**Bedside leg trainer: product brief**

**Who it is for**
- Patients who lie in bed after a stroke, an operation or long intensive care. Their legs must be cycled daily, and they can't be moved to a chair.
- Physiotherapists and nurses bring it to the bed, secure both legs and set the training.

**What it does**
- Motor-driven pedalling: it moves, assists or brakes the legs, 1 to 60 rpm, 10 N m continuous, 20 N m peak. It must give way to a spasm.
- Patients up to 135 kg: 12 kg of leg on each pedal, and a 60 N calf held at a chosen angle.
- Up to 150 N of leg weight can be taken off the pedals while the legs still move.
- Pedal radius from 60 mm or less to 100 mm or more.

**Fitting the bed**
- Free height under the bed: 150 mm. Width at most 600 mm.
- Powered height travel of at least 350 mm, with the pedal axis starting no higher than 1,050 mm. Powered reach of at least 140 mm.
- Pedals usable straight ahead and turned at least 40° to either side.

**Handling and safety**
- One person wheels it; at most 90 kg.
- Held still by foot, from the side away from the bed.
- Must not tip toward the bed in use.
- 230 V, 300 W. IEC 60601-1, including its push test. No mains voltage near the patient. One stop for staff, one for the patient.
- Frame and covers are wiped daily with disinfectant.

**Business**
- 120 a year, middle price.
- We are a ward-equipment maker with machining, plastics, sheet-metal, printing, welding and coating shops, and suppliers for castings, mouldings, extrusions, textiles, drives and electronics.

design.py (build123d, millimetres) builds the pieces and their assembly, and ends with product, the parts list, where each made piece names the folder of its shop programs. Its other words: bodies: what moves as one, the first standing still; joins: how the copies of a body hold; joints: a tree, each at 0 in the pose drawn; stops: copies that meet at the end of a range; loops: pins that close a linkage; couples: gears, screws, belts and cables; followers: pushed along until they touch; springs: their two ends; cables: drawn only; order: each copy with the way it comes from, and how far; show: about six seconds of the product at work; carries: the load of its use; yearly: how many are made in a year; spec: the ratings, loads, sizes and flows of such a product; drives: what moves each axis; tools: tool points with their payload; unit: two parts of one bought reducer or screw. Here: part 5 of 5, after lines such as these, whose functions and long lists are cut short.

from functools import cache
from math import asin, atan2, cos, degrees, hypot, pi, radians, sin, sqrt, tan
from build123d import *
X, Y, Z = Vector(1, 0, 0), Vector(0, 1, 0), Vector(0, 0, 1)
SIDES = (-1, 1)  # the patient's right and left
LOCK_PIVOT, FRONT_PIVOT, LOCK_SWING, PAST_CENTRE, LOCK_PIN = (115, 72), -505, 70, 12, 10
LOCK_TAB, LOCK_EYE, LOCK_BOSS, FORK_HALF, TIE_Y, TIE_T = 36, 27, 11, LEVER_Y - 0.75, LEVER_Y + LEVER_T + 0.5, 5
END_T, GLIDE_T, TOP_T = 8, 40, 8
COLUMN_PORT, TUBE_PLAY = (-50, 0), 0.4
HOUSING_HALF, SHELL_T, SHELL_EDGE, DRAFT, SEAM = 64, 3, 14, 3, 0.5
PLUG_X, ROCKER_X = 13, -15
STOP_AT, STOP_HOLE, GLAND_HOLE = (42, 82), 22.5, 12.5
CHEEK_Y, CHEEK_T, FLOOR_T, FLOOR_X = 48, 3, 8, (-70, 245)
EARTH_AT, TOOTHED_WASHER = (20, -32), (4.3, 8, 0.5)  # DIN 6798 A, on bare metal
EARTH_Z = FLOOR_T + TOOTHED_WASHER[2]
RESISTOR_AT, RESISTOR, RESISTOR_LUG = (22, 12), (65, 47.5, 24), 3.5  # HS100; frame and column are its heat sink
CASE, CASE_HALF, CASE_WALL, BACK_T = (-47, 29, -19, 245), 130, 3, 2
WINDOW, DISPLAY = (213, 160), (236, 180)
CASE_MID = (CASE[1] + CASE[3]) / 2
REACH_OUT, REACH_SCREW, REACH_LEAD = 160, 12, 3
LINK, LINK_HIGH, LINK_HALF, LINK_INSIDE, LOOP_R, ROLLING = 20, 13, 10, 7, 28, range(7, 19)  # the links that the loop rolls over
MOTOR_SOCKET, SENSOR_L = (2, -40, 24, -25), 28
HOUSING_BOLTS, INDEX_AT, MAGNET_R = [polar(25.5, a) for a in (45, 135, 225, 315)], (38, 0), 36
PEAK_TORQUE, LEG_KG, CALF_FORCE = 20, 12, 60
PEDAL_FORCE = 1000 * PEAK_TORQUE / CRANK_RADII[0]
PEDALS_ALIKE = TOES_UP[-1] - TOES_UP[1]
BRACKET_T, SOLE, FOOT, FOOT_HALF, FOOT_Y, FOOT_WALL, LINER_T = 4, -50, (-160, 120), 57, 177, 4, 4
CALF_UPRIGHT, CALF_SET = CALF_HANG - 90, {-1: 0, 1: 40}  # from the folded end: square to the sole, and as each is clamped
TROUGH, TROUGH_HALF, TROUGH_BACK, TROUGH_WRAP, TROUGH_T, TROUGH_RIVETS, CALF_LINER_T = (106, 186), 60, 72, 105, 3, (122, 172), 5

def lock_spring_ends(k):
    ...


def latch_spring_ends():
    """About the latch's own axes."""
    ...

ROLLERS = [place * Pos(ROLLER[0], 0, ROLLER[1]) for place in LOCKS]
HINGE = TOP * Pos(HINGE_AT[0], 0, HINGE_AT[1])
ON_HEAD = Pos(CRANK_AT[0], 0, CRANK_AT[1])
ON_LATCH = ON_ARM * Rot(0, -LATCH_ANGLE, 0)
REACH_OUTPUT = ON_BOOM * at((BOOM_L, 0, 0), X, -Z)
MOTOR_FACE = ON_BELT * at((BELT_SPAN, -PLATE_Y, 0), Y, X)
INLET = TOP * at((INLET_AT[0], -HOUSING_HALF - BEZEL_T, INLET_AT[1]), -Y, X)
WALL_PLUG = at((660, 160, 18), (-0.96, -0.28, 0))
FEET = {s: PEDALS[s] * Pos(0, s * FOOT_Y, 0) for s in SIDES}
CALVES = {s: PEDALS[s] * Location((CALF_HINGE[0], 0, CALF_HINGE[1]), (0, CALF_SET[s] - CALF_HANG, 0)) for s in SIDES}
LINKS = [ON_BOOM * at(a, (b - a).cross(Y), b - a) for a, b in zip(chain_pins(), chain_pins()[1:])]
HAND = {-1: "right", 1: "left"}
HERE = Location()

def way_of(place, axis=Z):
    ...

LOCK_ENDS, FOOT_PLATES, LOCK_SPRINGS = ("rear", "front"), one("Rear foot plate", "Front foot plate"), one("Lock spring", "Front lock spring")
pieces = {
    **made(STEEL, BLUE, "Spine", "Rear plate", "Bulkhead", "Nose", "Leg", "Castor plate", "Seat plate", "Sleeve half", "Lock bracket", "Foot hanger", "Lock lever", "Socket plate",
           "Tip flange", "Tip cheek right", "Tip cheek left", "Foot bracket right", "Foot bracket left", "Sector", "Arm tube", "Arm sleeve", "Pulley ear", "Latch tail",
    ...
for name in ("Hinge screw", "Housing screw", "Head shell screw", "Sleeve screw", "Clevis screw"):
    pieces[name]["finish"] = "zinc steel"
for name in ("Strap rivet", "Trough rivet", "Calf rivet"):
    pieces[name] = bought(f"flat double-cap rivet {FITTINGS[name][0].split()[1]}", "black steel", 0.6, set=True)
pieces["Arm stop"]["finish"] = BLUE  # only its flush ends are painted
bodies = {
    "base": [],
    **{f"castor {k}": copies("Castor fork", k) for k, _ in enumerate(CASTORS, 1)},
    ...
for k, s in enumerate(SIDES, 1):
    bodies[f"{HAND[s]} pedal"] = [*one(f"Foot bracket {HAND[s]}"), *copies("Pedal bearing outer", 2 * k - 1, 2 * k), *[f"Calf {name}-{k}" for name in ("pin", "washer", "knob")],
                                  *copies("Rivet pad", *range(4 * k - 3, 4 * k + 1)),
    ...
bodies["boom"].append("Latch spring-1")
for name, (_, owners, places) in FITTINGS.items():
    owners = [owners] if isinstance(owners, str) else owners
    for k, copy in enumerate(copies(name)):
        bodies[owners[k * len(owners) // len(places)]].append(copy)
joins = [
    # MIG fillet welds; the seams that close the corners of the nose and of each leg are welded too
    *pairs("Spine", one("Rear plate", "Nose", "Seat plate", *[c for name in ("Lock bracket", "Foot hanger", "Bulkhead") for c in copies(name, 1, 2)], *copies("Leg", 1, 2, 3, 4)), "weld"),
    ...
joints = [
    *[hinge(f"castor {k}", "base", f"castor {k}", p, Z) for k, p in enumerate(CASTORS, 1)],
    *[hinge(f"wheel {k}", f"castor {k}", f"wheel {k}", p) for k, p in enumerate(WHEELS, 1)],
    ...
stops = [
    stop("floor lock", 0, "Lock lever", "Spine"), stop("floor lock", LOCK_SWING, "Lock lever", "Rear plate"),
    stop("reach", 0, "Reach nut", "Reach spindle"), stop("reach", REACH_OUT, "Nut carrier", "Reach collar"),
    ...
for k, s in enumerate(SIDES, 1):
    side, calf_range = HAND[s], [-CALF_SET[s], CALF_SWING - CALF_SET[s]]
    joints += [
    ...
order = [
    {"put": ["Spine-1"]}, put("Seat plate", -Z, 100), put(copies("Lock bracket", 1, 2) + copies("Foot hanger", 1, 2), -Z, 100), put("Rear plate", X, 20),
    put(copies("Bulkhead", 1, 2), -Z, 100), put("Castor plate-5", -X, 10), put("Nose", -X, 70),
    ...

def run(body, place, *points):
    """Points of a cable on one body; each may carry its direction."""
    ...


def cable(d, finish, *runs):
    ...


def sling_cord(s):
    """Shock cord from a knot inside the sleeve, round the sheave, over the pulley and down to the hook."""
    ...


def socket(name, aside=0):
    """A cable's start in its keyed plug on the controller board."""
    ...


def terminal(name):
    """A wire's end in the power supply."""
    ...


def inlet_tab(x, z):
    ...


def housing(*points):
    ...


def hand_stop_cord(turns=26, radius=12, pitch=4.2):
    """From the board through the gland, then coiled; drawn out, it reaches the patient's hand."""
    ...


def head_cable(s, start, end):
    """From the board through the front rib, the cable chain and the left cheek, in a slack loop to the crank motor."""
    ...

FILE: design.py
# Supply: 230 V, 1.5 A at peak, from the cord through the inlet's fuses, filter and double-pole switch to the power supply; earth to a screw of its own in the frame.
#   24 V, 8 A and 12.5 A for seconds, from the power supply through the board's 10 A fuse: the 5 V regulator, and display (1.1 A) and stop loop (0.2 A) behind a resettable fuse each.
#   24 V drive rail behind a blocking diode and the stop relay (16 A). The stop loop runs through the first contacts of the stop button and the patient's hand stop; it feeds the relay's coil
#   and charges the rail through 47 ohm, and the controller closes the relay only once the rail is up. Their second contacts, also in series, shut off every bridge's enable. The display stays on.
#   5 V, 0.5 A from the board's regulator: controller, Hall sensors, encoders and index sensor.
# Crank motor, 12 A peak: three half bridges; three twisted 1.5 mm2 high-flex single cores, and a shielded 8 x 0.08 mm2 cable for Hall sensors, encoder and index sensor.
#   Both end in M12 plugs at the motor, which pass every hole on their way; they are laid into the opened cable chain.
# Lifting column, 6 A peak: two half bridges; one cable with its Hall encoder. Its brake needs no current, and its own limit switches cut its motor.
# Reach motor, 2.5 A peak: one bridge; one cable with its Hall encoder. Brake resistor, 5.5 A at 26 V: chopper transistor; its thermostat is on an input. Display: 24 V and RS-485.
# No two sockets on the board take the same plug.
cables = [
    *[sling_cord(s) for s in SIDES],
    cable(7, "black rubber", run("top", INLET, (PLUG_X, -34, 17.5, -Y)), housing((8, -88, -70)), run("middle", HERE, (28, -86, 720)),
          run("base", HERE, (50, -84, 600), (62, -84, 480), (80, -86, 340), (100, -116, 245), (78, -125, 205), (42, -125, 228), (68, -136, 260), (135, -142, 226),
              (225, -112, 146), (292, -22, 52), (370, 52, 10), (480, 104, 6)),
          run("base", WALL_PLUG, (0, 0, 62, -Z))),
    cable(2.4, "brown plastic", inlet_tab(-12, 6), housing((-34, -12, 54), (10, 8, 64), (70, 20, 58)), terminal("live")),
    cable(2.4, "blue plastic", inlet_tab(-4, -4), housing((-26, -14, 44), (10, 2, 58), (62, 16, 54), (84, 23, 43)), terminal("neutral")),
    cable(2.4, "green plastic", inlet_tab(14, -8), housing((-16, -20, 30), (-20, -24, 16), (-10, -32, 11), (EARTH_AT[0] - 16, EARTH_AT[1], EARTH_Z + 2.3, X))),
    cable(2.4, "green plastic", housing((EARTH_AT[0] - 16, EARTH_AT[1], EARTH_Z + 2.3, -X), (-6, -30, 19), (6, -28, 27), (46, -28, 26), (72, -14, 24), (80, 14, 28)), terminal("earth")),
    cable(2.8, "red plastic", socket("supply", 2.7), housing((66, -20, 42), (56, 0, 62), (72, 20, 80)), terminal("plus")),
    cable(2.8, "black plastic", socket("supply", -2.7), housing((72, -15, 41), (64, 2, 56), (78, 20, 71)), terminal("minus")),
    cable(4, "grey plastic", socket("stop"), housing((134, -26, 138), (108, -38, 132), (74, -32, 100), (47, -6, 86), (STOP_AT[0], HOUSING_HALF - 42, STOP_AT[1], Y))),
    hand_stop_cord(),
    cable(6, "grey plastic", socket("lift"), housing((40, -18, 64), (-10, -6, 74), (COLUMN_PORT[0] + 6, 2, 50), (*COLUMN_PORT, FLOOR_T + 2, -Z), (*COLUMN_PORT, -TOP_T, -Z))),
    cable(4, "grey plastic", socket("reach"), housing((186, -18, 146), (180, -6, 170)), run("top", REACH_OUTPUT, (0, 0, 98, -Z))),
    *[cable(3, "white rubber", socket("resistor", 4 * s), housing((206, -32, 142 + 2 * s), (110, -42, 138 + 2 * s), (74 - 2 * s, -40, 100), (76 - 2 * s, -24, 52), (78, 2 + 5 * s, 26),
        (RESISTOR_AT[0] + RESISTOR[0] / 2, RESISTOR_AT[1] + 5 * s, FLOOR_T + RESISTOR[2] / 2, -X))) for s in SIDES],
    cable(5, "black rubber", socket("display"), housing((196, -26, 146), (174, -24, 176), (174, -8, 204), (194, 0, 219)),
          run("screen", HINGE, (CASE[0] + 13, 0, CASE[1], Z), (CASE[0] + 13, 0, CASE_MID - DISPLAY[1] / 2, Z))),
    head_cable(-1, socket("crank") + housing((40, -28, 82), (-40, -34, 116)), 17),
    head_cable(1, socket("feedback") + housing((110, -28, 136), (92, -34, 134), (70, -30, 108), (36, -8, 100), (-10, 22, 106), (-60, 34, 124)), 10),
    cable(3, "black rubber", run("head", ON_HEAD, (INDEX_AT[0], 1, INDEX_AT[1], Y), (46, 13, 10), (70, 14, 42), (100, 10, 58)), run("head", MOTOR_FACE, (MOTOR_SOCKET[0], -33, 30, X))),
]

product = {
    "name": "Bedside leg trainer",
    "yearly": 120,
    "pieces": pieces,
    "bodies": bodies,
    "joins": joins,
    "joints": joints,
    "stops": stops,
    "couples": [
        {"follows": "middle stage", "drive": "lift", "ratio": 1, "between": ["Middle tube-1", "Inner tube-1"], "unit": True},
        {"follows": "reach spindle", "drive": "reach", "ratio": -360 / REACH_LEAD, "between": ["Reach spindle-1", "Reach nut-1"], "unit": True},
        {"follows": "motor shaft", "drive": "crank", "between": ["Small pulley-1", "Large pulley-1"], "belt": "Belt-1"},
    ],
    "drives": [
        {"joint": "lift", "by": ["Middle tube-1", "Inner tube-1"], "rated": 3200, "peak": 4000, "speed": 5, "brake": True},  # of one stage; the top gets half the force at twice the speed
        {"joint": "reach", "by": ["Reach motor-1", "Reach spindle-1"], "rated": 900, "peak": 1400, "speed": 6},
        {"joint": "crank", "by": ["Crank motor-1", "Crank motor shaft-1"], "rated": 10, "peak": PEAK_TORQUE, "speed": 360},
    ],
    "tools": [{"on": f"Foot shell-{k}", "at": list(FEET[s].position), "payload_kg": LEG_KG} for k, s in enumerate(SIDES, 1)],
    "springs": [
        *[{"copy": LOCK_SPRINGS[k], "from": [f"{end} feet", list(lock_spring_ends(k)[0])], "to": ["base", list(lock_spring_ends(k)[1])]} for k, end in enumerate(LOCK_ENDS)],
        {"copy": "Latch spring-1", "from": ["boom", list((ON_LATCH * Pos(latch_spring_ends()[0])).position)], "to": ["latch", list((ON_LATCH * Pos(latch_spring_ends()[1])).position)]},
    ],

    "loops": [
        {"between": ["chain run", "boom"], "at": list((LINKS[-1] * Pos(LINK, 0, 0)).position), "axis": list(Y)},
        *[{"between": ["lock ties", f"{HAND[s]} lock link"], "at": list(ROLLERS[1].position + Y * s * TIE_Y), "axis": list(Y)} for s in SIDES],
    ],
    "followers": [
        *[{"joint": f"{end} feet", "between": [FOOT_PLATES[k], f"Lock roller-{k + 1}"], "toward": -1} for k, end in enumerate(LOCK_ENDS)],
        {"joint": "clamp cone", "between": ["Clamp cone-1", "Cam lever-1"], "toward": 1},
    ],
    "cables": cables,
    "order": order,
    "carries": [*[{"on": [f"Foot shell-{k}"], "newtons": PEDAL_FORCE, "way": list(way_of(FEET[s], -Z))} for k, s in enumerate(SIDES, 1)],
                {"on": ["Cord pulley-1", "Cord pulley-2"], "newtons": 150}],
    "show": [
        {"move": {"floor lock": LOCK_SWING}, "seconds": 0.6},
        {"move": {"lift": 100, "right cord": 200, "left cord": 200, "screen": -15}, "seconds": 1.2},
        {"move": {"reach": 120, "sleeve": 180, "right pedal": PEDALS_ALIKE}, "seconds": 1.2},
        {"move": {**{f"{HAND[s]} calf rest": CALF_UPRIGHT - CALF_SET[s] for s in SIDES}, "right sheave": 30, "left sheave": 30, "right cord": -60, "left cord": -60}, "seconds": 0.8},
        {"move": {"crank": -720, "right pedal": 720 + PEDALS_ALIKE, "left pedal": 720}, "seconds": 3.6, "steady": True},
    ],
    "spec": {
        "grams": 75000,
        "volts": 230,
        "watts": 300,
        "loads": [{"joint": "crank", "newton_metres": PEAK_TORQUE},
                  *[{"on": f"Calf trough-{k}", "newtons": CALF_FORCE, "way": list(way_of(CALVES[s])), "at": list((CALVES[s] * Pos(sum(TROUGH) / 2, s * FOOT_Y, TROUGH_BACK)).position)}
                    for k, s in enumerate(SIDES, 1)]],
    },
}
